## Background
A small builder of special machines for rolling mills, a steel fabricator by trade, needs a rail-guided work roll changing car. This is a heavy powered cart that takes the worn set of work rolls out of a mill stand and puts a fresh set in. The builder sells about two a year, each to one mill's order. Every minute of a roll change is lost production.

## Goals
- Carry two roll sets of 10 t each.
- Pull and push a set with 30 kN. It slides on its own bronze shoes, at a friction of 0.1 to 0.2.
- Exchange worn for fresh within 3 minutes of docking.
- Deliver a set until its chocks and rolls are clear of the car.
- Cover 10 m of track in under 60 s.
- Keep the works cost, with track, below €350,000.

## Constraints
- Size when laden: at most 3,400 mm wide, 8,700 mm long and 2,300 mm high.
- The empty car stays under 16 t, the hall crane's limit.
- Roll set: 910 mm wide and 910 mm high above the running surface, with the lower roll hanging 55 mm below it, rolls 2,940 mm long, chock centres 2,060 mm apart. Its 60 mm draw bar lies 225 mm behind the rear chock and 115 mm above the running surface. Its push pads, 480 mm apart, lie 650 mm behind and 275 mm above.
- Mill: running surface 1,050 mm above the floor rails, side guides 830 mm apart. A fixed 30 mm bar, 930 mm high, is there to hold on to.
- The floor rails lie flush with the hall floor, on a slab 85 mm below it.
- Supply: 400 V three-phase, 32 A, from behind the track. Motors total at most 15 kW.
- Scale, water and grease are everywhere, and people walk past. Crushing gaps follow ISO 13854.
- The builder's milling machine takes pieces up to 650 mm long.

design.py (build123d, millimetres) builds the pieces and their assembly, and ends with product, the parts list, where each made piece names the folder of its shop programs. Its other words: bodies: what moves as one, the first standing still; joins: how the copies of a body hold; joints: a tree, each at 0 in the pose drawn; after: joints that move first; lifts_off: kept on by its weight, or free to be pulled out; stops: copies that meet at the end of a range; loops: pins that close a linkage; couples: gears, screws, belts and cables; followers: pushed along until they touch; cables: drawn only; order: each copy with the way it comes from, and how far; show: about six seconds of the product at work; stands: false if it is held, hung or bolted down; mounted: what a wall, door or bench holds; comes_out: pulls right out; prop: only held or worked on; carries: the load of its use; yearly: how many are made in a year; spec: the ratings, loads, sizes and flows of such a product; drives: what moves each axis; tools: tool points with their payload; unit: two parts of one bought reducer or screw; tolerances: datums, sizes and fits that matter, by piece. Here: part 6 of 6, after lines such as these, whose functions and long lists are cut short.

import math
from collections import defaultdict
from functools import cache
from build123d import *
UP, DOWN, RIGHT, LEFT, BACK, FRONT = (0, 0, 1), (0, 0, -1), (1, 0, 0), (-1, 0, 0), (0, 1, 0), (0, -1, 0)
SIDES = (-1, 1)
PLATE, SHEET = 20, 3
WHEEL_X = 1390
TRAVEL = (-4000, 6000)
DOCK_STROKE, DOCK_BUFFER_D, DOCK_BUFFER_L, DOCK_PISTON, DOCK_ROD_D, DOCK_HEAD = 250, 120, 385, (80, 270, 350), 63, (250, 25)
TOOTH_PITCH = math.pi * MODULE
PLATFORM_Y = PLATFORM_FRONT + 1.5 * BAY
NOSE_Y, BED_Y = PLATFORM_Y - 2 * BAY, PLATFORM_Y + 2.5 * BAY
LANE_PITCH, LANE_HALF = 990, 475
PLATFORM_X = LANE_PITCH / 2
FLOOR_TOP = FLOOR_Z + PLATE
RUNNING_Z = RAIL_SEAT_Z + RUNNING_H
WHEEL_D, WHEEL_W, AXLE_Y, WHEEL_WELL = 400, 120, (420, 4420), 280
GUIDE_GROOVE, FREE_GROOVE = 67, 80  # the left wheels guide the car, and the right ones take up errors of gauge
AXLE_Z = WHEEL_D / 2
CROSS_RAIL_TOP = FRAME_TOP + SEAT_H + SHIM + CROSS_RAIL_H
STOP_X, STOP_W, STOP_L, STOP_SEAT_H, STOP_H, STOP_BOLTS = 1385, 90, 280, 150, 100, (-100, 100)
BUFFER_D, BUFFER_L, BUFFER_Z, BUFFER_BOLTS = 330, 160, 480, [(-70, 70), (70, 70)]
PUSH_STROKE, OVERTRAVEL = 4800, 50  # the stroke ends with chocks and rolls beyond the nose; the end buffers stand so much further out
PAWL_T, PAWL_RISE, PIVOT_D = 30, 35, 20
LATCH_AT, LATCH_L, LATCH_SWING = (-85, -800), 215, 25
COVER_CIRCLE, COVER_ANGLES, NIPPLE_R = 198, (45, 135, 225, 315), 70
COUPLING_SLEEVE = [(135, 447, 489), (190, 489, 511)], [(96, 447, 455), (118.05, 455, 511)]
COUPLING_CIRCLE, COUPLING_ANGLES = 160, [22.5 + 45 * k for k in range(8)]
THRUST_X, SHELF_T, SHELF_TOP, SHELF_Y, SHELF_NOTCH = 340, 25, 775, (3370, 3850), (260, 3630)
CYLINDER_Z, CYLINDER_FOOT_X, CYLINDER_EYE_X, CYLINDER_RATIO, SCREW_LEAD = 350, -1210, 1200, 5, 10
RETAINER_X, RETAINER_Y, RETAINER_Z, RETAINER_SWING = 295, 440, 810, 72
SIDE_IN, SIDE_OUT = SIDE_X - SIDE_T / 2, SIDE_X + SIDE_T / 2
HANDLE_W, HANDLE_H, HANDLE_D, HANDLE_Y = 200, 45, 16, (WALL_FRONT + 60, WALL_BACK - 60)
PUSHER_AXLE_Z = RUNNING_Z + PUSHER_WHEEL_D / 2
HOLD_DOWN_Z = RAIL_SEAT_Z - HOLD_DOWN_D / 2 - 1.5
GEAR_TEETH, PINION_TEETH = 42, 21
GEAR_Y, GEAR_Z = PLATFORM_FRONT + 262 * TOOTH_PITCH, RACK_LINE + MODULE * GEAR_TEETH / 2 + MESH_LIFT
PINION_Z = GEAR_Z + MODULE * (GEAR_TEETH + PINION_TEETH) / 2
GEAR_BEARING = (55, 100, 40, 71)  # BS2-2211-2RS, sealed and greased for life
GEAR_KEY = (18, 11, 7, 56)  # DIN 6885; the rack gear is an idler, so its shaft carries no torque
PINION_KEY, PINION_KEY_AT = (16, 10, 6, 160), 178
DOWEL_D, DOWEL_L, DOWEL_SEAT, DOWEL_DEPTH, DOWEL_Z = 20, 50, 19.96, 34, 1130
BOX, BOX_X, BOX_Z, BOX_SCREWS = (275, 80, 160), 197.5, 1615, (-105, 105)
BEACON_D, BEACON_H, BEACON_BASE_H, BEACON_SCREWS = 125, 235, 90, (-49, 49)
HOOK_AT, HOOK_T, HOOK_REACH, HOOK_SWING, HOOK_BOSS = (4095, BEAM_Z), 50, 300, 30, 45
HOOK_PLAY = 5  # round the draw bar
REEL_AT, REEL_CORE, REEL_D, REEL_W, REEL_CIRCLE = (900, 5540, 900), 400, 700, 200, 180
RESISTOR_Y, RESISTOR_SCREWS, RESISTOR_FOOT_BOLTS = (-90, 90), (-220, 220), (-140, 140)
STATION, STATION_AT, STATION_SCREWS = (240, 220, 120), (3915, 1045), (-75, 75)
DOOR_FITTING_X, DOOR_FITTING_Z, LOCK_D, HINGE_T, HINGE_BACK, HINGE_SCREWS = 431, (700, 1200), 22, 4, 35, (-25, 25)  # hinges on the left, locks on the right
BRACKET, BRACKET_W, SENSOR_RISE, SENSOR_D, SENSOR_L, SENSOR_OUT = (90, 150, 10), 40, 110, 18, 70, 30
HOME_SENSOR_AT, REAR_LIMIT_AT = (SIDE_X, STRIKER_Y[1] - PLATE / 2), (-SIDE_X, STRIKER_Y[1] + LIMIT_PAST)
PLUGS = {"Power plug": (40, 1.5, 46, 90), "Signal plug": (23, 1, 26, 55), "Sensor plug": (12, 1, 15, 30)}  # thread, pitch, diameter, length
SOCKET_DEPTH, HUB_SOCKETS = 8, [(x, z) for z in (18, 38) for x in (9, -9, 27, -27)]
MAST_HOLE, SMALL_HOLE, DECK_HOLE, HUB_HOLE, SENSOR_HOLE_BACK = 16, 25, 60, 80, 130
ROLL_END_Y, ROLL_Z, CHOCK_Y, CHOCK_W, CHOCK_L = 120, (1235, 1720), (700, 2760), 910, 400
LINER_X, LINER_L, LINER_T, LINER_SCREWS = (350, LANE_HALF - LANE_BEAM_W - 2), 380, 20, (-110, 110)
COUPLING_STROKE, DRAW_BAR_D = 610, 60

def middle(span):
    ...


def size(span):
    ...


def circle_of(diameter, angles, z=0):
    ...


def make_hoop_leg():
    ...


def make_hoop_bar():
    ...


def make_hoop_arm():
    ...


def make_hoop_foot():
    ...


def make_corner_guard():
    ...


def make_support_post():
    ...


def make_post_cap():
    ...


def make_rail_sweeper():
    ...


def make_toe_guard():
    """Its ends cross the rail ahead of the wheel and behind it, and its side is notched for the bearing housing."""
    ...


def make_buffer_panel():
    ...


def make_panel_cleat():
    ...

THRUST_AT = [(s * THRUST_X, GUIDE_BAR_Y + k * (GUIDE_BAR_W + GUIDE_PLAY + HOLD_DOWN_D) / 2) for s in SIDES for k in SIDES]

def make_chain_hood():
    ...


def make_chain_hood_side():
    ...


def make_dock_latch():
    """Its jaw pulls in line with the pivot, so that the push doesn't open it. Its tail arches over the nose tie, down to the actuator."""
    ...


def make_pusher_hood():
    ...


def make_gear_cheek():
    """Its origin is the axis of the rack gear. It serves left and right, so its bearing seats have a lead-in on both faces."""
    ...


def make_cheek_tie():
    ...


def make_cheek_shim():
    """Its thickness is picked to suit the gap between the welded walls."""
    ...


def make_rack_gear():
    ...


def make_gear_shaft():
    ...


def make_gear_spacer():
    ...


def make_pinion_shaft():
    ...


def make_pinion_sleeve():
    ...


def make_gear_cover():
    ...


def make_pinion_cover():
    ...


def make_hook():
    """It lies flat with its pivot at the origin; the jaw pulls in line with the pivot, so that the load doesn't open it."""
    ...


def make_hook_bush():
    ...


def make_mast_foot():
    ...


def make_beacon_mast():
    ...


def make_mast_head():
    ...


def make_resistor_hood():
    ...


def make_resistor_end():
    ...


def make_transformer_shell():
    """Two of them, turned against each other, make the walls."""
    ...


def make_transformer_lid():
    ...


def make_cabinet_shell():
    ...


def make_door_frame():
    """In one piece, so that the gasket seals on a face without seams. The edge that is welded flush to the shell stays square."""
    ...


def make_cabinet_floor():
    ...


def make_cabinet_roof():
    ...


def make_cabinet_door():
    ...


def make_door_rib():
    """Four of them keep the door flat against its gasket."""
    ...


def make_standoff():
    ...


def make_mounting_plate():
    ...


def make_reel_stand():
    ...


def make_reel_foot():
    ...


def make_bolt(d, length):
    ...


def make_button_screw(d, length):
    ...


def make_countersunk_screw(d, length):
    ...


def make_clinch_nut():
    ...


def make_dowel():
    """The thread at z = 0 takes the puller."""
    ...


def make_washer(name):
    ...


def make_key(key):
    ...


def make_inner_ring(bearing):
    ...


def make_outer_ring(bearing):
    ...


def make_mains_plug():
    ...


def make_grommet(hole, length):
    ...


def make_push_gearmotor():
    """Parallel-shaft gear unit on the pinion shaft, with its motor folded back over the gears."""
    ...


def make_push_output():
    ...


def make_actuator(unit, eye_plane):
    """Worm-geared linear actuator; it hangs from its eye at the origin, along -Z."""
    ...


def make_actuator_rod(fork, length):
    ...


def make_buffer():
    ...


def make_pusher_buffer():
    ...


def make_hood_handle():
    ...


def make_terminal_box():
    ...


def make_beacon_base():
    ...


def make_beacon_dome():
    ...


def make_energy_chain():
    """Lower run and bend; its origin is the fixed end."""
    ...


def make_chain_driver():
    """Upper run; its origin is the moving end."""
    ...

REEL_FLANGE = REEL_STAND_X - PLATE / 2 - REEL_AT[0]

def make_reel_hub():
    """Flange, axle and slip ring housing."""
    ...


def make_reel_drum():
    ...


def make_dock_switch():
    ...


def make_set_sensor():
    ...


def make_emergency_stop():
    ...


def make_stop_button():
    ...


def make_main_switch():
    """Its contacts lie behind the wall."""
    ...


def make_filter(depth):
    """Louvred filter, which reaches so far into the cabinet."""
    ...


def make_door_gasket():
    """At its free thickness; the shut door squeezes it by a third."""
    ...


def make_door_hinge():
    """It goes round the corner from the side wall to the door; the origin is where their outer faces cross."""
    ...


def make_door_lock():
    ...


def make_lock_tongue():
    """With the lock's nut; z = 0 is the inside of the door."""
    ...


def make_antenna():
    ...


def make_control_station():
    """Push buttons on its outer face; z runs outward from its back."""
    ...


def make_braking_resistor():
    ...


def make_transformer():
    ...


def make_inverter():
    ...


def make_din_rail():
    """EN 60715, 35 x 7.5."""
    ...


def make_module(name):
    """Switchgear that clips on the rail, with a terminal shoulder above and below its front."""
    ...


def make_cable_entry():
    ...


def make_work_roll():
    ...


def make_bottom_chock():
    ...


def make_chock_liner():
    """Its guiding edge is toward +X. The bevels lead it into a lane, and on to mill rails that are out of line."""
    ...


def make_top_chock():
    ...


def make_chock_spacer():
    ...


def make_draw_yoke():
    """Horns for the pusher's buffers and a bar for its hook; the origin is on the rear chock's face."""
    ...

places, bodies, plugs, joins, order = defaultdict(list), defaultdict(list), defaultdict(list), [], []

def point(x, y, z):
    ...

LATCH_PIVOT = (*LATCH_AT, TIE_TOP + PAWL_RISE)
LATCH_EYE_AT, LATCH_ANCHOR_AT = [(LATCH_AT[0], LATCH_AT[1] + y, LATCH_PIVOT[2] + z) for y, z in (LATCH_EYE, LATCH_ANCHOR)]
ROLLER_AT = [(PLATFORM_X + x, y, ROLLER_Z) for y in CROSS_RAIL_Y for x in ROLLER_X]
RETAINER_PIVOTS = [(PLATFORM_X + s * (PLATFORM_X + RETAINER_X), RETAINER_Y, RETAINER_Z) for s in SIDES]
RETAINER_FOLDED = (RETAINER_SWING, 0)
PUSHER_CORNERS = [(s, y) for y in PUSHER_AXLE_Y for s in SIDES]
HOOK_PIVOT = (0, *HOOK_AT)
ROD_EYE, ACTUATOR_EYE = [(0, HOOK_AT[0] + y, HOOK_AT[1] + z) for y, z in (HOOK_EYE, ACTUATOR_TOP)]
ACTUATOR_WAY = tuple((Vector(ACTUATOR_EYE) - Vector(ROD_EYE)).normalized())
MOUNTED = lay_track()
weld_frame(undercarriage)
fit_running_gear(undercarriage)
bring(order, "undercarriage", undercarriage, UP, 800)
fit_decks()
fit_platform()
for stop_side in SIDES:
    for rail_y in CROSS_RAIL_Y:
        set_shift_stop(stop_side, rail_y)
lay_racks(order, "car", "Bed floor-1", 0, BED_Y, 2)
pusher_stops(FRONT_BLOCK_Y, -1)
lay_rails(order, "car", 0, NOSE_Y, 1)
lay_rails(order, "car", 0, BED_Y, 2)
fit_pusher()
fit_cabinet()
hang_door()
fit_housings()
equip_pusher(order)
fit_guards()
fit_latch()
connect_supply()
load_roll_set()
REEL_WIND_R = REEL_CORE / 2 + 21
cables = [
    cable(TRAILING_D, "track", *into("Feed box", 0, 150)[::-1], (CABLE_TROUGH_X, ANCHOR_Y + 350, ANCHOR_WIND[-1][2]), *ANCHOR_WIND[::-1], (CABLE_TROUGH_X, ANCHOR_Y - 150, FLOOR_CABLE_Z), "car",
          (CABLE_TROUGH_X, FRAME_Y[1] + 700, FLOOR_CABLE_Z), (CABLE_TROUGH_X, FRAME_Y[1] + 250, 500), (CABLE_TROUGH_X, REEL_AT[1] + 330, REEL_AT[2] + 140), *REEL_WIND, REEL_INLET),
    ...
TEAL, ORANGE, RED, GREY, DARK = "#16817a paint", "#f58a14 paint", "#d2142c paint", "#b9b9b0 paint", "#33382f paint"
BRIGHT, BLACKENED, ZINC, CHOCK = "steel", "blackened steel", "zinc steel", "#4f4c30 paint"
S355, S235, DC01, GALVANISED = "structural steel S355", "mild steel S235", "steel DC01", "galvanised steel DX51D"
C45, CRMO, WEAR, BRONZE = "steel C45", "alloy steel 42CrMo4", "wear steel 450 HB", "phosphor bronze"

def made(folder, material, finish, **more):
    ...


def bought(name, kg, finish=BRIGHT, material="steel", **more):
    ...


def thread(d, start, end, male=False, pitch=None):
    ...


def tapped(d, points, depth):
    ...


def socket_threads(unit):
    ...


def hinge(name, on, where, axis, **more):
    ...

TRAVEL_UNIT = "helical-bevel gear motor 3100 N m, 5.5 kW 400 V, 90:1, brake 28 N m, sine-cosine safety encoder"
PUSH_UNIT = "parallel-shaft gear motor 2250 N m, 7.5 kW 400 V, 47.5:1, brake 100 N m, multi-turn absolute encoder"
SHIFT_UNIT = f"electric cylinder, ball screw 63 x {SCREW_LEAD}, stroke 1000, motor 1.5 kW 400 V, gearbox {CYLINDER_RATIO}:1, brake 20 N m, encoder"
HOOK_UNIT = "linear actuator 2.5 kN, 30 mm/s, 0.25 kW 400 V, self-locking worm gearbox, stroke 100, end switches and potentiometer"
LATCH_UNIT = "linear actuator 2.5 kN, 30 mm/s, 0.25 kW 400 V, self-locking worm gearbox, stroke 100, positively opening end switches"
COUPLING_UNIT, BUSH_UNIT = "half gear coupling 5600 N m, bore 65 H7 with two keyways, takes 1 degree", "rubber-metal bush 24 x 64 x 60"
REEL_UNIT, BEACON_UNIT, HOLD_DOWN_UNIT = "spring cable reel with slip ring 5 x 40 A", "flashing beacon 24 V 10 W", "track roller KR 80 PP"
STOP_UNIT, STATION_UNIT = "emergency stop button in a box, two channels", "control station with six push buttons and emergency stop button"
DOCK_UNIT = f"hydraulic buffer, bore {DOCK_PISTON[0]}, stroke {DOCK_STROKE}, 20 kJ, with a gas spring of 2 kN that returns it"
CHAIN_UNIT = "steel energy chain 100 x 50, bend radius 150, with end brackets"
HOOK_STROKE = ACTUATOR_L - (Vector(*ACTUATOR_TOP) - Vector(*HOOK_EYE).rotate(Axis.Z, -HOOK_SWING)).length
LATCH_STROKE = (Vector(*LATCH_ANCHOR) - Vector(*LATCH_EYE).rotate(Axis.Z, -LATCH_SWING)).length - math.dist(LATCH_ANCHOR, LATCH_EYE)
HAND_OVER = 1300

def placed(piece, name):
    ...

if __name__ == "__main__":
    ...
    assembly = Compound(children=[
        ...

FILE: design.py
        *placed(make_pusher_buffer(), "Pusher buffer"),  # Pusher buffer
        *placed(make_terminal_box(), "Terminal box"),  # Terminal box
        *placed(make_set_sensor(), "Set sensor"),  # Set sensor
        *placed(make_bolt(8, 30), "Thread lock bolt M8x30"),  # Thread lock bolt M8x30
        *placed(make_cabinet_shell(), "Cabinet shell"),  # Cabinet shell
        *placed(make_clinch_nut(), "Clinch nut M6"),  # Clinch nut M6
        *placed(make_standoff(), "Standoff"),  # Standoff
        *placed(make_cabinet_floor(), "Cabinet floor"),  # Cabinet floor
        *placed(make_cabinet_roof(), "Cabinet roof"),  # Cabinet roof

        *placed(make_door_frame(), "Door frame"),  # Door frame
        *placed(make_antenna(), "Antenna"),  # Antenna
        *placed(make_cable_entry(), "Cable entry"),  # Cable entry
        *placed(make_bolt(10, 16), "Thread lock bolt M10x16"),  # Thread lock bolt M10x16
        *placed(make_mounting_plate(), "Mounting plate"),  # Mounting plate
        *placed(make_inverter(), "Inverter"),  # Inverter
        *placed(make_din_rail(), "DIN rail"),  # DIN rail
        *placed(make_module("Circuit protector"), "Circuit protector"),  # Circuit protector
        *placed(make_module("Terminal strip"), "Terminal strip"),  # Terminal strip
        *placed(make_module("Main breaker"), "Main breaker"),  # Main breaker
        *placed(make_module("Branch breaker"), "Branch breaker"),  # Branch breaker
        *placed(make_module("Main contactor"), "Main contactor"),  # Main contactor
        *placed(make_module("Shift inverter"), "Shift inverter"),  # Shift inverter
        *placed(make_module("Reversing contactor"), "Reversing contactor"),  # Reversing contactor
        *placed(make_module("Power supply"), "Power supply"),  # Power supply
        *placed(make_module("Controller"), "Controller"),  # Controller
        *placed(make_module("Safety relay"), "Safety relay"),  # Safety relay
        *placed(make_module("Speed monitor"), "Speed monitor"),  # Speed monitor
        *placed(make_module("Radio receiver"), "Radio receiver"),  # Radio receiver
        *placed(make_button_screw(8, 16), "Thread lock screw M8x16"),  # Thread lock screw M8x16
        *placed(make_filter(45), "Filter fan"),  # Filter fan
        *placed(make_filter(15), "Outlet filter"),  # Outlet filter
        *placed(make_main_switch(), "Main switch"),  # Main switch
        *placed(make_emergency_stop(), "Emergency stop"),  # Emergency stop
        *placed(make_stop_button(), "Emergency stop button"),  # Emergency stop button
        *placed(make_cabinet_door(), "Cabinet door"),  # Cabinet door
        *placed(make_door_rib(), "Door rib"),  # Door rib
        *placed(make_door_gasket(), "Door gasket"),  # Door gasket
        *placed(make_door_lock(), "Door lock"),  # Door lock
        *placed(make_lock_tongue(), "Lock tongue"),  # Lock tongue
        *placed(make_door_hinge(), "Door hinge"),  # Door hinge
        *placed(make_resistor_hood(), "Resistor hood"),  # Resistor hood
        *placed(make_resistor_end(), "Resistor end"),  # Resistor end
        *placed(make_control_station(), "Control station"),  # Control station
        *placed(make_stop_button(), "Station stop button"),  # Station stop button
        *placed(make_braking_resistor(), "Braking resistor"),  # Braking resistor
        *placed(make_transformer_shell(), "Transformer shell"),  # Transformer shell
        *placed(make_transformer(), "Transformer"),  # Transformer
        *placed(make_transformer_lid(), "Transformer lid"),  # Transformer lid
        *placed(make_reel_stand(), "Reel stand"),  # Reel stand
        *placed(make_reel_foot(), "Reel foot"),  # Reel foot
        *placed(make_bolt(10, 30), "Thread lock bolt M10x30"),  # Thread lock bolt M10x30
        *placed(make_reel_hub(), "Reel hub"),  # Reel hub
        *placed(make_reel_drum(), "Reel drum"),  # Reel drum
        *placed(make_gear_cheek(), "Gear cheek"),  # Gear cheek
        *placed(make_cheek_tie(), "Cheek tie"),  # Cheek tie
        *placed(make_washer("Thick washer M12"), "Thick washer M12"),  # Thick washer M12
        *placed(make_dowel(), "Cheek dowel"),  # Cheek dowel
        *placed(make_inner_ring(GEAR_BEARING), "Gear bearing inner ring"),  # Gear bearing inner ring
        *placed(make_outer_ring(GEAR_BEARING), "Gear bearing outer ring"),  # Gear bearing outer ring
        *placed(make_gear_cover(), "Gear cover"),  # Gear cover
        *placed(make_pinion_cover(), "Pinion cover"),  # Pinion cover
        *placed(make_pinion_shaft(), "Pinion shaft"),  # Pinion shaft
        *placed(make_gear_shaft(), "Gear shaft"),  # Gear shaft
        *placed(make_key(GEAR_KEY), "Gear key"),  # Gear key
        *placed(make_rack_gear(), "Rack gear"),  # Rack gear
        *placed(make_gear_spacer(), "Gear spacer"),  # Gear spacer
        *placed(make_pinion_sleeve(), "Pinion sleeve"),  # Pinion sleeve
        *placed(make_key(PINION_KEY), "Pinion key"),  # Pinion key
        *placed(make_push_gearmotor(), "Push gearmotor"),  # Push gearmotor
        *placed(make_push_output(), "Push output"),  # Push output
        *placed(make_cheek_shim(), "Cheek shim"),  # Cheek shim
        *placed(make_hook(), "Hook"),  # Hook
        *placed(make_hook_bush(), "Hook bush"),  # Hook bush
        *placed(make_actuator("Hook actuator", Plane.YZ), "Hook actuator"),  # Hook actuator
        *placed(make_actuator_rod(HOOK_T, 300), "Actuator rod"),  # Actuator rod
        *placed(make_pusher_hood(), "Pusher hood"),  # Pusher hood
        *placed(make_hood_handle(), "Hood handle"),  # Hood handle
        *placed(make_beacon_mast(), "Beacon mast"),  # Beacon mast
        *placed(make_mast_foot(), "Mast foot"),  # Mast foot
        *placed(make_mast_head(), "Mast head"),  # Mast head
        *placed(make_beacon_base(), "Beacon base"),  # Beacon base
        *placed(make_beacon_dome(), "Beacon dome"),  # Beacon dome
        *placed(make_button_screw(6, 25), "Nylon patch screw M6x25"),  # Nylon patch screw M6x25
        *placed(make_grommet(MAST_HOLE, 7), "Grommet 16"),  # Grommet 16
        *placed(make_energy_chain(), "Energy chain"),  # Energy chain
        *placed(make_chain_driver(), "Chain driver"),  # Chain driver
        *placed(make_chain_hood(), "Chain hood"),  # Chain hood
        *placed(make_chain_hood_side(), "Chain hood side"),  # Chain hood side
        *placed(make_support_post(), "Support post"),  # Support post
        *placed(make_post_cap(), "Post cap"),  # Post cap
        *placed(make_corner_guard(), "Corner guard"),  # Corner guard
        *placed(make_bolt(16, 35), "Thread lock guard bolt M16x35"),  # Thread lock guard bolt M16x35
        *placed(make_hoop_foot(), "Hoop foot"),  # Hoop foot
        *placed(make_hoop_arm(), "Hoop arm"),  # Hoop arm
        *placed(make_hoop_leg(), "Hoop leg"),  # Hoop leg
        *placed(make_hoop_bar(), "Hoop bar"),  # Hoop bar
        *placed(make_bolt(12, 30), "Thread lock bolt M12x30"),  # Thread lock bolt M12x30
        *placed(make_buffer_panel(), "Buffer panel"),  # Buffer panel
        *placed(make_buffer(), "Buffer"),  # Buffer
        *placed(make_bolt(16, 35), "Thread lock bolt M16x35"),  # Thread lock bolt M16x35
        *placed(make_panel_cleat(), "Panel cleat"),  # Panel cleat
        *placed(make_bolt(16, 55), "Thread lock guard bolt M16x55"),  # Thread lock guard bolt M16x55
        *placed(make_rail_sweeper(), "Rail sweeper"),  # Rail sweeper
        *placed(make_toe_guard(), "Toe guard"),  # Toe guard
        *placed(make_dock_latch(), "Dock latch"),  # Dock latch
        *placed(make_actuator("Latch actuator", Plane.XZ), "Latch actuator"),  # Latch actuator
        *placed(make_actuator_rod(PAWL_T, 380), "Latch rod"),  # Latch rod
        *placed(make_dock_switch(), "Dock switch"),  # Dock switch
        *placed(make_mains_plug(), "Mains plug"),  # Mains plug
        *placed(make_work_roll(), "Work roll"),  # Work roll
        *placed(make_bottom_chock(), "Bottom chock"),  # Bottom chock
        *placed(make_chock_liner(), "Chock liner"),  # Chock liner
        *placed(make_countersunk_screw(12, 35), "Countersunk screw M12x35"),  # Countersunk screw M12x35
        *placed(make_top_chock(), "Top chock"),  # Top chock
        *placed(make_draw_yoke(), "Draw yoke"),  # Draw yoke
        *placed(make_chock_spacer(), "Chock spacer"),  # Chock spacer
    ])

product = {
    "name": "Rail-guided work roll changing car",
    "yearly": 2,
    "pieces": {
        "Rail trough": made("rail_trough", S235, DARK),
        "Track stop base": made("track_stop_base", S355, ORANGE),
        "Track stop face": made("track_stop_face", S355, ORANGE),
        "Track stop gusset": made("track_stop_gusset", S355, ORANGE),
        "Limit cam": made("limit_cam", S235, DARK),
        "Top flange": made("top_flange", S355, TEAL),
        "Inner web": made("inner_web", S355, TEAL),
        "Outer web": made("outer_web", S355, TEAL),
        "Bottom flange": made("bottom_flange", S355, TEAL),
        "Tail flange": made("tail_flange", S355, TEAL),
        "Beam end plate": made("beam_end_plate", S355, TEAL),
        "End girder": made("end_girder", S355, TEAL),
        "Cross girder": made("cross_girder", S355, TEAL),
        "Deck bearer": made("deck_bearer", S355, TEAL),
        "Rail seat": made("rail_seat", S355, TEAL),
        "Torque bracket": made("torque_bracket", S355, TEAL),
        "Cylinder lug": made("cylinder_lug", S355, TEAL),
        "Nose cheek": made("nose_cheek", S355, TEAL),
        "Nose tie": made("nose_tie", S355, TEAL),
        "Pawl lug": made("pawl_lug", S355, TEAL),
        "Bed web": made("bed_web", S355, TEAL),
        "Latch lug": made("latch_lug", S355, TEAL),
        "Retainer cam": made("retainer_cam", S355, TEAL),
        "Guide shelf": made("guide_shelf", S355, TEAL),
        "Bed floor": made("bed_floor", S355, TEAL, threads=[thread(SENSOR_D, (x, y - BED_Y, 0), (x, y - BED_Y, PLATE), pitch=1) for x, y in (HOME_SENSOR_AT, REAR_LIMIT_AT)]),
        "Bed beam": made("bed_beam", S355, TEAL),
        "Stop seat": made("stop_seat", S355, TEAL),
        "Button post": made("button_post", S235, TEAL),
        "Buffer horn": made("buffer_horn", S355, TEAL),
        "Buffer seat": made("buffer_seat", S355, TEAL),
        "Stop block": made("stop_block", S355, TEAL, threads=[thread(24, (-STOP_W / 2, 0, 0), (STOP_W / 2, 0, 0))]),
        "Pusher stop": made("pusher_stop", S355, TEAL),
        "Cable tray": made("cable_tray", S235, TEAL),
        "Bed tray": made("bed_tray", S235, TEAL),
        "Step leg": made("step_leg", S235, TEAL),
        "Step web": made("step_web", S235, TEAL),
        "Step tread": made("step_tread", S235, TEAL),
        "Support post": made("support_post", S235, TEAL),
        "Post cap": made("post_cap", S235, TEAL),
        "Rail sweeper": made("rail_sweeper", S235, TEAL),
        "Toe guard": made("toe_guard", S235, TEAL),
        "Chain hood": made("chain_hood", DC01, ORANGE),
        "Chain hood side": made("chain_hood_side", DC01, ORANGE),
        "Front deck": made("front_deck", S235, GREY),
        "Middle deck": made("middle_deck", S235, GREY),
        "Deck hatch": made("deck_hatch", S235, GREY),
        "Left deck": made("left_deck", S235, GREY),
        "Cabinet deck": made("cabinet_deck", S235, GREY),
        "Right deck": made("right_deck", S235, GREY),
        "Cross rail shim": made("cross_rail_shim", S235, BRIGHT),
        "Rail shim": made("rail_shim", S235, BRIGHT),
        "Guide bar": made("guide_bar", CRMO, BRIGHT),
        "Cross rail": made("cross_rail", C45, BRIGHT),
        "Running rail": made("running_rail", WEAR, BRIGHT),
        "Guide strip": made("guide_strip", WEAR, BRIGHT),
        "Rack": made("rack", CRMO, BRIGHT),
        "Rack pin": made("rack_pin", S355, TEAL),
        "Idle axle": made("idle_axle", CRMO, BRIGHT),
        "Drive axle": made("drive_axle", CRMO, BRIGHT),
        "Wheel spacer": made("wheel_spacer", C45, BRIGHT),
        "Bearing housing": made("bearing_housing", S355, TEAL),
        "Blind cover": made("blind_cover", S355, TEAL),
        "Open cover": made("open_cover", S355, TEAL),
        "Cover shim": made("cover_shim", DC01, ZINC),
        "Shaft flange": made("shaft_flange", S355, TEAL),
        "Line shaft": made("line_shaft", S355, TEAL),
        "Platform floor": made("platform_floor", S355, TEAL),
        "Lane beam": made("lane_beam", S355, TEAL),
        "Floor rib": made("floor_rib", S355, TEAL),
        "Bogie plate": made("bogie_plate", S355, TEAL),
        "Driver plate": made("driver_plate", S355, TEAL),
        "Retainer lug": made("retainer_lug", S355, TEAL),
        "Platform lug": made("platform_lug", S355, TEAL),
        "Sensor flag": made("sensor_flag", S355, TEAL),
        "Rail claw": made("rail_claw", S355, TEAL),
        "Shift roller": made("shift_roller", CRMO, BRIGHT),
        "Roller pin": made("roller_pin", CRMO, BRIGHT),
        "Roller spacer": made("roller_spacer", S355, BRIGHT),
        "Keeper plate": made("keeper_plate", S235, ZINC),
        "Retainer": made("retainer", S355, DARK),
        "Dock latch": made("dock_latch", S355, DARK),
        "Pivot pin": made("pivot_pin", CRMO, BRIGHT),
        "Clevis pin": made("clevis_pin", CRMO, BRIGHT),
        "Pusher beam": made("pusher_beam", S355, TEAL),
        "Beam cap": made("beam_cap", S355, TEAL),
        "Pusher side": made("pusher_side", S355, TEAL),
        "Striker": made("striker", S355, TEAL),
        "Front wall": made("front_wall", S355, TEAL),
        "Rear wall": made("rear_wall", S355, TEAL),
        "Hook lug": made("hook_lug", S355, TEAL),
        "Actuator lug": made("actuator_lug", S355, TEAL),
        "Gear cheek": made("gear_cheek", S355, TEAL),
        "Cheek tie": made("cheek_tie", C45, BRIGHT),
        "Gear cover": made("gear_cover", S355, TEAL),
        "Pinion cover": made("pinion_cover", S355, TEAL),
        "Pusher hood": made("pusher_hood", DC01, TEAL),
        "Cheek shim": made("cheek_shim", DC01, ZINC),
        "Pusher wheel": made("pusher_wheel", CRMO, BRIGHT),
        "Wheel pin": made("wheel_pin", CRMO, BRIGHT),
        "Pin washer": made("pin_washer", C45, BLACKENED),
        "Hold-down spacer": made("hold_down_spacer", S355, BRIGHT),
        "Rack gear": made("rack_gear", CRMO, BRIGHT),
        "Gear shaft": made("gear_shaft", CRMO, BRIGHT),
        "Gear spacer": made("gear_spacer", S355, BRIGHT),
        "Pinion shaft": made("pinion_shaft", CRMO, BRIGHT),
        "Pinion sleeve": made("pinion_sleeve", S355, BRIGHT),
        "Hook": made("hook", CRMO, BRIGHT),
        "Hook bush": made("hook_bush", BRONZE, "bronze"),
        "Mast foot": made("mast_foot", S235, RED),
        "Beacon mast": made("beacon_mast", S235, RED),
        "Mast head": made("mast_head", S235, RED),
        "Corner guard": made("corner_guard", S235, ORANGE),
        "Buffer panel": made("buffer_panel", S355, ORANGE),
        "Panel cleat": made("panel_cleat", S355, ORANGE),
        "Hoop leg": made("hoop_leg", S235, ORANGE),
        "Hoop bar": made("hoop_bar", S235, ORANGE),
        "Hoop foot": made("hoop_foot", S235, ORANGE),
        "Hoop arm": made("hoop_arm", S235, ORANGE),
        "Resistor hood": made("resistor_hood", DC01, TEAL),
        "Resistor end": made("resistor_end", DC01, TEAL),
        "Transformer shell": made("transformer_shell", DC01, TEAL),
        "Transformer lid": made("transformer_lid", DC01, GREY),
        "Cabinet shell": made("cabinet_shell", DC01, RED),
        "Cabinet floor": made("cabinet_floor", S235, RED),
        "Cabinet roof": made("cabinet_roof", DC01, RED),
        "Cabinet door": made("cabinet_door", DC01, RED),
        "Door frame": made("door_frame", DC01, RED),
        "Door rib": made("door_rib", S235, RED),
        "Standoff": made("standoff", S235, RED),
        "Mounting plate": made("mounting_plate", GALVANISED, ZINC),
        "Reel stand": made("reel_stand", S355, TEAL),
        "Reel foot": made("reel_foot", S355, TEAL),
        "Sensor bracket": made("sensor_bracket", S235, ZINC, threads=[thread(SENSOR_D, (0, 0, SENSOR_RISE), (0, BRACKET[2], SENSOR_RISE), pitch=1)]),
        # Hexagon bolts and countersunk screws are of class 10.9
        **{name: {"bought": "ISO4017 " + name.rpartition(" ")[2]} for name in places if name.startswith(("Bolt", "Thread lock bolt"))},
        **{name: {"bought": "ISO4017 " + name.rpartition(" ")[2], "finish": ORANGE} for name in places if name.startswith("Thread lock guard bolt")},
        **{name: {"bought": "ISO7380 " + name.rpartition(" ")[2]} for name in places if name.startswith(("Thread lock screw", "Nylon patch screw"))},
        "Countersunk screw M12x35": {"bought": "ISO10642 M12x35", "prop": True},
        "Countersunk screw M12x80": {"bought": "ISO10642 M12x80"},
        "Countersunk screw M16x110": bought("countersunk socket screw ISO 10642 M16 x 110, 10.9", 0.18, threads=[thread(16, (0, 0, -9), (0, 0, -110), True)]),
        "Lock nut M18": bought("sensor lock nut M18 x 1", 0.008, threads=[thread(18, (0, 0, 0), (0, 0, 4), pitch=1)]),
        "Lock nut M24": {"bought": "ISO4035 M24"},
        "Lock nut M30": bought("thin nut DIN 439 M30 x 1.5", 0.13, threads=[thread(30, (0, 0, 0), (0, 0, 15), pitch=1.5)]),
        "Clinch nut M6": {"bought": "CLINCH M6"},
        "Cheek dowel": bought(f"pull-out dowel pin ISO 8735 {DOWEL_D} x {DOWEL_L}", 0.11),
        "Washer M16": {"bought": "ISO7089 M16"},
        "Thick washer M12": bought("thick washer DIN 7349 13", 0.027, ZINC),
        "Shim rings 20": bought("pack of shim rings DIN 988 20 x 28, made up to suit, 0 to 9 thick", 0.011),
        "Shim rings 40": bought("pack of shim rings DIN 988 40 x 50, made up to suit, 0 to 9 thick", 0.025),
        "Washer 20": bought("washer for clevis pins ISO 8738 20", 0.012, ZINC),
        "Washer 40": bought("washer for clevis pins ISO 8738 40", 0.057, ZINC),
        "Circlip 20": bought("circlip DIN 471 20 x 1.2", 0.002, BLACKENED, "spring steel"),
        "Circlip 40": bought("circlip DIN 471 40 x 1.75", 0.006, BLACKENED, "spring steel", flexible=True),
        "Circlip 50": bought("circlip DIN 471 50 x 2", 0.01, BLACKENED, "spring steel", flexible=True),
        "Circlip 80": bought("circlip DIN 472 80 x 2.5", 0.022, BLACKENED, "spring steel", flexible=True),
        "Wheel key": bought("parallel key DIN 6885 A 28 x 16 x 100", 0.33),
        "Axle key": bought("parallel key DIN 6885 A 20 x 12 x 250", 0.46),
        "Hub key": bought("parallel key DIN 6885 A 18 x 11 x 70", 0.1),
        "Gear key": bought("parallel key DIN 6885 A 18 x 11 x 56", 0.08),
        "Pinion key": bought("parallel key DIN 6885 A 16 x 10 x 160", 0.2),
        "Wheel bearing inner ring": bought("spherical roller bearing 22220, 100 x 180 x 46", 2.9),
        "Wheel bearing outer ring": bought("spherical roller bearing 22220, 100 x 180 x 46", 2),
        "Roller bearing inner ring": bought("sealed double-row cylindrical roller bearing NNF 5010, 50 x 80 x 40", 0.45),
        "Roller bearing outer ring": bought("sealed double-row cylindrical roller bearing NNF 5010, 50 x 80 x 40", 0.3),
        "Gear bearing inner ring": bought("sealed spherical roller bearing BS2-2211-2RS, 55 x 100 x 31", 0.6),
        "Gear bearing outer ring": bought("sealed spherical roller bearing BS2-2211-2RS, 55 x 100 x 31", 0.4),
        "Wheel seal": bought("shaft seal DIN 3760 120 x 150 x 12", 0.1, "black rubber", "rubber NBR"),
        "Cover seal": bought("shaft seal DIN 3760 90 x 110 x 10", 0.05, "black rubber", "rubber NBR"),
        "Grease nipple": bought("grease nipple DIN 71412 M8", 0.005, ZINC, threads=[thread(8, (0, 0, 0), (0, 0, -6), True)]),
        "Line nipple": bought("bulkhead grease nipple M8 with a spigot for 6 mm tube", 0.01, ZINC, threads=[thread(8, (0, 0, 0), (0, 0, -PLATE), True)]),
        "Grease elbow": bought("push-in elbow M8 for 6 mm grease tube", 0.015, ZINC, threads=[thread(8, (0, 0, 0), (0, 0, -6), True)]),
        "Floor rail": bought("crane rail DIN 536 A65", 646),
        **{name: bought(f"forged crane wheel 400 x 120, double flange, groove {groove}, tread hardened to 45 HRC, bore 110 H7", 86) for name, groove in (("Guide wheel", GUIDE_GROOVE), ("Crane wheel", FREE_GROOVE))},
        "Travel gearmotor": bought(TRAVEL_UNIT, 215, "#7d9455 paint", "cast iron", threads=socket_threads("Travel gearmotor")),
        "Travel output": bought(TRAVEL_UNIT, 30),
        "Coupling hub": bought(COUPLING_UNIT, 2.7, BLACKENED),
        "Coupling sleeve": bought(COUPLING_UNIT, 4.2, BLACKENED, threads=tapped(12, circle_of(COUPLING_CIRCLE, COUPLING_ANGLES, COUPLING_SLEEVE[0][1][1]), size(COUPLING_SLEEVE[0][1][1:]))),
        "Torque bush": bought(BUSH_UNIT, 0.15, "black rubber", "rubber NR"),
        "Bush sleeve": bought(BUSH_UNIT, 0.25),
        "Push gearmotor": bought(PUSH_UNIT, 160, "#6a5a48 paint", "cast iron", threads=socket_threads("Push gearmotor")),
        "Push output": bought(PUSH_UNIT, 22),
        "Shift cylinder": bought(SHIFT_UNIT, 85, DARK, threads=socket_threads("Shift cylinder")),
        "Ball screw": bought(SHIFT_UNIT, 30),
        "Shift rod": bought(SHIFT_UNIT, 31, "chrome"),
        "Hook actuator": bought(HOOK_UNIT, 13, DARK, "aluminium", threads=socket_threads("Hook actuator")),
        "Actuator rod": bought(HOOK_UNIT, 3.3),
        "Latch actuator": bought(LATCH_UNIT, 13, DARK, "aluminium", threads=socket_threads("Latch actuator")),
        "Latch rod": bought(LATCH_UNIT, 4),
        **{name + " stud": bought(HOLD_DOWN_UNIT, 0.75, threads=[thread(30, (0, 0, -31), (0, 0, -63), True, 1.5)]) for name in ("Hold-down", "Thrust")},
        **{name + " roller": bought(HOLD_DOWN_UNIT, 0.85) for name in ("Hold-down", "Thrust")},
        "End buffer": bought("cellular polyurethane buffer 80 x 80 with an M12 stud, 400 J", 0.35, "black plastic", "polyurethane", threads=[thread(12, (0, 0, 0), (0, 0, -22), True)]),
        "Hood handle": bought("steel bow handle 200 mm, M8", 0.4, BLACKENED, threads=tapped(8, [(s * HANDLE_W / 2, 0, 0) for s in SIDES], 18)),
        "Buffer": bought("cellular polyurethane buffer 330 x 160 on a steel back", 14, "#e0142f plastic", "polyurethane", threads=tapped(16, [(x, y, 0) for x, y in BUFFER_BOLTS], 25)),
        "Dock buffer": bought(DOCK_UNIT, 24, DARK),
        "Dock buffer rod": bought(DOCK_UNIT, 19, "chrome"),
        "Pusher buffer": bought("polyurethane buffer 110 x 110 on a steel back", 1.5, "#e0142f plastic", "polyurethane", threads=tapped(16, [(0, 0, 0)], 32)),
        "Terminal box": bought("terminal box 275 x 160 x 80 with terminals and glands", 2.5, "white paint", threads=tapped(8, [(x, 0, 0) for x in BOX_SCREWS], 12)),
        "Beacon base": bought(BEACON_UNIT, 0.6, "black plastic", "PC", threads=tapped(6, [(x, 0, 0) for x in BEACON_SCREWS], 18)),
        "Beacon dome": bought(BEACON_UNIT, 0.25, "#f01824 plastic", "PC"),
        "Energy chain": bought(CHAIN_UNIT, 19, BLACKENED),
        "Chain driver": bought(CHAIN_UNIT, 7, BLACKENED),
        "Reel hub": bought(REEL_UNIT, 30, GREY, threads=tapped(12, circle_of(REEL_CIRCLE, COVER_ANGLES, REEL_FLANGE - 22), 22)),
        "Reel drum": bought(REEL_UNIT, 55, ZINC),
        "Anchor drum": bought("strain relief drum 300 mm for reeling cable", 18, ZINC),
        "Feed box": bought("floor box with mains socket IEC 60309, 400 V 32 A", 8, GREY),
        "Mains plug": bought("mains plug IEC 60309, 400 V 32 A, five poles, with cord grip", 0.3, "red plastic", "PA6"),
        **{name: bought(f"keyed round plug M{d} with cord grip", d * length / 12000, "nickel", "zinc", threads=[thread(d, (0, 0, 0), (0, 0, 1 - SOCKET_DEPTH), True, pitch)]) for name, (d, pitch, _, length) in PLUGS.items()},
        **{f"Grommet {hole}": bought(f"cable grommet {hole} mm", kg, "black rubber", "rubber EPDM")
           for hole, kg in ((16, 0.002), (25, 0.007), (60, 0.011), (80, 0.025), (89, 0.12))},
        "Earth stud": bought("earth stud M8 x 16 with toothed lock washer and cable lug", 0.015, "brass", "brass", threads=[thread(8, (0, 0, 0), (0, 0, -16), True)]),
        **{name: bought(kind + " M18, range 8 mm, 24 V", 0.06, threads=[thread(18, (0, 0, -SENSOR_OUT), (0, 0, 30), True, 1), *socket_threads(name)])
           for name, kind in (("Proximity switch", "fail-safe two-channel inductive switch, closed on metal,"), ("Limit switch", "fail-safe two-channel inductive switch, open on metal,"))},
        "Dock switch": bought("coded two-channel safety switch in a cast housing, 24 V, with its tag for the mill", 1.2, TEAL, "aluminium", threads=socket_threads("Dock switch")),
        "Set sensor": bought("safety laser distance sensor 24 V, range 10 m, with two-channel outputs for two windows", 0.15, TEAL, "PC", threads=socket_threads("Set sensor")),
        "Sensor hub": bought("two-channel sensor distributor box with M12 sockets, 24 V", 0.4, TEAL, "PA6", threads=socket_threads("Sensor hub")),
        "Emergency stop": bought(STOP_UNIT, 0.25, "yellow plastic", "PC"),
        "Emergency stop button": bought(STOP_UNIT, 0.05, "red plastic", "PC"),
        "Control station": bought(STATION_UNIT, 5, TEAL, threads=tapped(8, [(x, 0, 0) for x in STATION_SCREWS], 16)),
        "Station stop button": bought(STATION_UNIT, 0.05, "red plastic", "PC"),
        "Main switch": bought("main switch 400 V 40 A, lockable", 0.5, "yellow plastic", "PC"),
        "Filter fan": bought("filter fan 24 V 5 W, IP54", 0.6, "light grey plastic", "ABS"),
        "Outlet filter": bought("outlet filter with louvres and mat, IP54", 0.3, "light grey plastic", "ABS"),
        "Door gasket": bought("self-adhesive closed-cell foam gasket 15 x 6", 0.05, "black rubber", "foam"),
        "Door hinge": bought("screw-on corner hinge 80 mm", 0.35, ZINC),
        "Door lock": bought("quarter-turn cabinet lock with square key, IP65", 0.04, ZINC, "zinc", threads=[thread(LOCK_D, (0, 0, 0), (0, 0, -10), True, 1.5)]),
        "Lock tongue": bought("quarter-turn cabinet lock with square key, IP65", 0.04, ZINC, threads=[thread(LOCK_D, (0, 0, 0), (0, 0, -8), pitch=1.5)]),
        "Antenna": bought("bulkhead whip antenna 433 MHz with its seal", 0.08, "black plastic", "PA6", threads=[thread(SENSOR_D, (0, 0, 0), (0, 0, -14), True, 1)]),
        "Braking resistor": bought("braking resistor 47 ohm 1 kW with thermal switch", 5, "aluminium", "aluminium", threads=tapped(8, [(x, 0, -16) for x in RESISTOR_SCREWS], 16)),
        "Transformer": bought("cast-resin control transformer 400 / 230 V 1.6 kVA with fuse, IP54", 28, DARK),
        "Inverter": bought("frequency inverter 400 V 7.5 kW with heat sink, fan, brake output and safe torque off", 5.5, "dark grey plastic", "PC-ABS V0"),
        "DIN rail": bought("mounting rail EN 60715 35 x 7.5", 0.18, ZINC),
        "Circuit protector": bought("electronic circuit breaker 24 V, four channels of 1 A, clip-on", 0.1, "grey plastic", "PA6 V0"),
        "Terminal strip": bought("terminal strip 400 V 41 A with earth terminals, clip-on", 1.2, "grey plastic", "PA6 V0"),
        "Main breaker": bought("circuit breaker, 3 poles, 400 V 32 A, clip-on", 0.4, "white plastic", "PA6 V0"),
        "Branch breaker": bought("circuit breaker, 3 poles, 400 V 10 A, clip-on", 0.4, "white plastic", "PA6 V0"),
        "Shift inverter": bought("frequency inverter 400 V 1.5 kW with heat sink, fan, brake output and safe torque off, clip-on", 1.3, "dark grey plastic", "PC-ABS V0"),
        "Main contactor": bought("contactor 400 V 40 A, coil 24 V, clip-on", 0.6, "dark grey plastic", "PA6 V0"),
        "Reversing contactor": bought("slim reversing contactor with motor protection 400 V, set to 0.8 A, clip-on", 0.6, "dark grey plastic", "PA6 V0"),
        "Power supply": bought("power supply 400 V to 24 V 10 A, clip-on", 1, "aluminium", "aluminium"),
        "Controller": bought("programmable controller 24 V with 24 inputs and 16 outputs, clip-on", 0.7, "dark grey plastic", "PC-ABS V0"),
        "Safety relay": bought("configurable safety relay 24 V with 44 inputs and 10 safe outputs, clip-on", 0.7, "yellow plastic", "PA6 V0"),
        "Speed monitor": bought("safe speed and direction monitor 24 V for a sine-cosine encoder, clip-on", 0.15, "yellow plastic", "PA6 V0"),
        "Radio receiver": bought("radio remote control receiver 24 V with a two-channel stop output, clip-on", 0.4, "light grey plastic", "PC-ABS V0"),
        "Cable entry": bought("cable entry frame with 16 grommets and strain relief", 0.4, "black plastic", "PA6"),
        "Work roll": bought("work roll 480 x 1600", 2880, prop=True),
        "Bottom chock": bought("bottom work roll chock with its bearing", 930, CHOCK, prop=True, threads=tapped(12, [(s * middle(LINER_X), y, RUNNING_Z + LINER_T - ROLL_Z[0]) for s in SIDES for y in LINER_SCREWS], 26)),
        "Chock liner": bought("graphite-plugged bronze slide liner of the chock, friction 0.1 to 0.2", 3.6, "bronze", BRONZE, prop=True),
        "Top chock": bought("top work roll chock with its bearing", 970, CHOCK, prop=True),
        "Chock spacer": bought("chock spacer", 8, "brass", prop=True),
        "Draw yoke": bought("draw yoke of the roll set", 147, CHOCK, prop=True),
    },
    "bodies": bodies,
    "joins": joins,
    "joints": [
        {"name": "travel", "type": "slide", "on": "track", "moves": "car", "at": point(0, AXLE_Y[1], 0), "axis": BACK, "range": TRAVEL, "lifts_off": True},
        {"name": "shift", "type": "slide", "on": "car", "moves": "platform", "at": point(PLATFORM_X, PLATFORM_Y, CROSS_RAIL_TOP), "axis": RIGHT, "range": [-LANE_PITCH, 0]},
        {"name": "push", "type": "slide", "on": "car", "moves": "pusher", "at": point(0, GEAR_Y, RUNNING_Z), "axis": FRONT, "range": [-OVERTRAVEL, PUSH_STROKE + OVERTRAVEL]},
        {"name": "dock buffer", "type": "slide", "on": "track", "moves": "dock buffer", "at": list(places["Dock buffer"][0].position), "axis": FRONT, "range": [0, DOCK_STROKE]},
        hinge("hook", "pusher", HOOK_PIVOT, LEFT, range=[0, HOOK_SWING]),
        hinge("actuator", "pusher", ACTUATOR_EYE, LEFT, range=[-5, 5]),
        {"name": "actuator rod", "type": "slide", "on": "actuator", "moves": "actuator rod", "at": point(*ROD_EYE), "axis": ACTUATOR_WAY, "range": [0, math.ceil(HOOK_STROKE)]},
        hinge("drive axle", "car", (0, AXLE_Y[1], AXLE_Z), LEFT),
        *[hinge(name, "car", (s * WHEEL_X, AXLE_Y[0], AXLE_Z), LEFT) for s, name in zip(SIDES, ("left wheel", "right wheel"))],
        hinge("reel", "car", REEL_AT, RIGHT),
        hinge("ball screw", "car", (CYLINDER_FOOT_X + 140, PLATFORM_Y, CYLINDER_Z), RIGHT),
        *[hinge(f"roller {k}", "platform", where, BACK) for k, where in enumerate(ROLLER_AT, 1)],
        hinge("rack gear", "pusher", (0, GEAR_Y, GEAR_Z), RIGHT),
        hinge("pinion", "pusher", (0, GEAR_Y, PINION_Z), RIGHT),
        *[hinge(f"pusher wheel {k}", "pusher", (s * (SIDE_OUT + 48), y, PUSHER_AXLE_Z), RIGHT) for k, (s, y) in enumerate(PUSHER_CORNERS, 1)],
        *[hinge(f"hold-down {k}", "pusher", (s * (SIDE_OUT + 38), y, HOLD_DOWN_Z), RIGHT) for k, (s, y) in enumerate(PUSHER_CORNERS, 1)],
        *[hinge(f"thrust {k}", "car", (*where, SHELF_TOP + 38), UP) for k, where in enumerate(THRUST_AT, 1)],
        *[hinge(f"retainer {k}", "platform", pivot, (0, -s, 0), range=[-folded_by, RETAINER_SWING - folded_by]) for k, (s, pivot, folded_by) in enumerate(zip(SIDES, RETAINER_PIVOTS, RETAINER_FOLDED), 1)],
        hinge("dock latch", "car", LATCH_PIVOT, LEFT, range=[0, LATCH_SWING]),
        hinge("latch actuator", "car", LATCH_ANCHOR_AT, RIGHT, range=[-6, 6]),
        {"name": "latch rod", "type": "slide", "on": "latch actuator", "moves": "latch rod", "at": point(*LATCH_EYE_AT), "axis": FRONT, "range": [0, math.ceil(LATCH_STROKE)]},
        {"name": "roll set", "type": "slide", "on": "platform", "moves": "roll set", "at": point(LANE_PITCH, PLATFORM_Y, RUNNING_Z), "axis": FRONT, "range": [0, PUSH_STROKE + OVERTRAVEL - COUPLING_STROKE],
         "after": {"shift": -LANE_PITCH}, "lifts_off": True, "comes_out": True},
    ],
    "stops": [
        {"joint": "travel", "at": TRAVEL[0], "between": ["Buffer-1", "Dock buffer rod-1"]},
        {"joint": "travel", "at": TRAVEL[1], "between": ["Buffer-2", "Track stop face-2"]},
        {"joint": "shift", "at": -LANE_PITCH, "between": ["Rail claw-1", "Bolt M24x150-1"]},
        {"joint": "shift", "at": 0, "between": ["Rail claw-3", "Bolt M24x150-3"]},
        {"joint": "push", "at": PUSH_STROKE + OVERTRAVEL, "between": ["Striker-1", "End buffer-1"]},
        {"joint": "push", "at": -OVERTRAVEL, "between": ["Striker-2", "End buffer-3"]},
        *[{"joint": f"retainer {k}", "at": -folded_by, "between": [f"Retainer-{k}", "Platform floor-1"]} for k, folded_by in enumerate(RETAINER_FOLDED, 1)],
        *[{"joint": "dock buffer", "at": end, "between": ["Dock buffer rod-1", "Dock buffer-1"]} for end in (0, DOCK_STROKE)],
        {"joint": "dock latch", "at": 0, "between": ["Dock latch-1", "Nose tie-1"]},
    ],
    "loops": [{"between": ["actuator rod", "hook"], "at": point(*ROD_EYE), "axis": LEFT}, {"between": ["latch rod", "dock latch"], "at": point(*LATCH_EYE_AT), "axis": LEFT}],
    "followers": [
        *[{"joint": f"retainer {k}", "between": [f"Retainer-{k}", f"Retainer cam-{k}"], "toward": -1} for k in (1, 2)],
        {"joint": "dock buffer", "between": ["Dock buffer rod-1", "Buffer-1"], "toward": -1},
    ],

    "couples": [
        *[{"follows": name, "drive": "travel", "between": [wheel, f"Floor rail-{rail}"], "friction": True}
          for name, wheel, rail in (("left wheel", "Guide wheel-1", 1), ("right wheel", "Crane wheel-1", 2), ("drive axle", "Guide wheel-2", 1))],
        {"follows": "ball screw", "drive": "shift", "ratio": -360 / SCREW_LEAD, "between": ["Ball screw-1", "Shift rod-1"], "unit": True},
        *[{"follows": f"roller {k}", "drive": "shift", "between": [f"Shift roller-{k}", f"Cross rail-{(k + 3) // 4}"], "friction": True} for k in range(1, 9)],
        {"follows": "rack gear", "drive": "push", "ratio": 360 / (GEAR_TEETH * TOOTH_PITCH), "between": ["Rack gear-1", "Rack-8"]},  # it runs on along the lane's racks
        *[{"follows": f"pusher wheel {k}", "drive": "push", "between": [f"Pusher wheel-{k}", f"Running rail-{rail}"], "friction": True} for k, rail in enumerate((15, 17, 16, 18), 1)],
        {"follows": "pinion", "drive": "rack gear", "ratio": -GEAR_TEETH / PINION_TEETH, "between": ["Pinion shaft-1", "Rack gear-1"]},
    ],
    "drives": [
        {"joint": "travel", "by": ["Travel gearmotor-1", "Travel output-1"], "rated": 15000, "peak": 22500, "speed": 335, "brake": True},
        {"joint": "shift", "by": ["Shift cylinder-1", "Shift rod-1"], "rated": 15000, "peak": 30000, "speed": 50, "brake": True},
        {"joint": "push", "by": ["Push gearmotor-1", "Push output-1"], "rated": 30000, "peak": 45000, "speed": 200, "brake": True},
        {"joint": "hook", "by": ["Hook actuator-1", "Actuator rod-1"], "rated": 150, "peak": 300, "speed": 15, "brake": True},
        {"joint": "dock latch", "by": ["Latch actuator-1", "Latch rod-1"], "rated": 160, "peak": 320, "speed": 10, "brake": True},
    ],
    "tools": [{"on": "Platform floor-1", "at": point(PLATFORM_X, PLATFORM_Y, FLOOR_TOP), "payload_kg": 20000}],
    "carries": [{"on": [f"Running rail-{k}" for k in range(first, first + 6)], "newtons": 100000} for first in (1, 7)],
    "cables": cables,
    "order": order,
    "show": [
        {"move": {"dock latch": LATCH_SWING}, "seconds": 0.2},
        {"move": {"travel": TRAVEL[0], "reel": math.degrees(TRAVEL[0] / REEL_WIND_R)}, "seconds": 1.4},
        {"move": {"dock latch": 0}, "seconds": 0.2},
        {"move": {"push": PUSH_STROKE, "hook": HOOK_SWING}, "seconds": 1.2},
        {"move": {"push": 0}, "seconds": 1},
        {"move": {"shift": -LANE_PITCH}, "seconds": 1},
        {"move": {"push": COUPLING_STROKE}, "seconds": 0.5},
        {"move": {"hook": 0}, "seconds": 0.4},
        {"move": {"push": COUPLING_STROKE + HAND_OVER, "roll set": HAND_OVER}, "seconds": 1.3},
    ],
    "tolerances": {"together": [["Rear wall", "Gear cheek"]]},
    "stands": False,
    "mounted": MOUNTED,
    "spec": {"grams": 14500000, "volts": 400, "watts": 15000, "loads": [{"on": "Hook-1", "newtons": 30000, "way": FRONT, "at": point(0, HOOK_AT[0] - HOOK_REACH - DRAW_BAR_D / 2 - HOOK_PLAY, HOOK_AT[1])}]},  # estimate: 12 t for the car and 2.5 t for its track
}
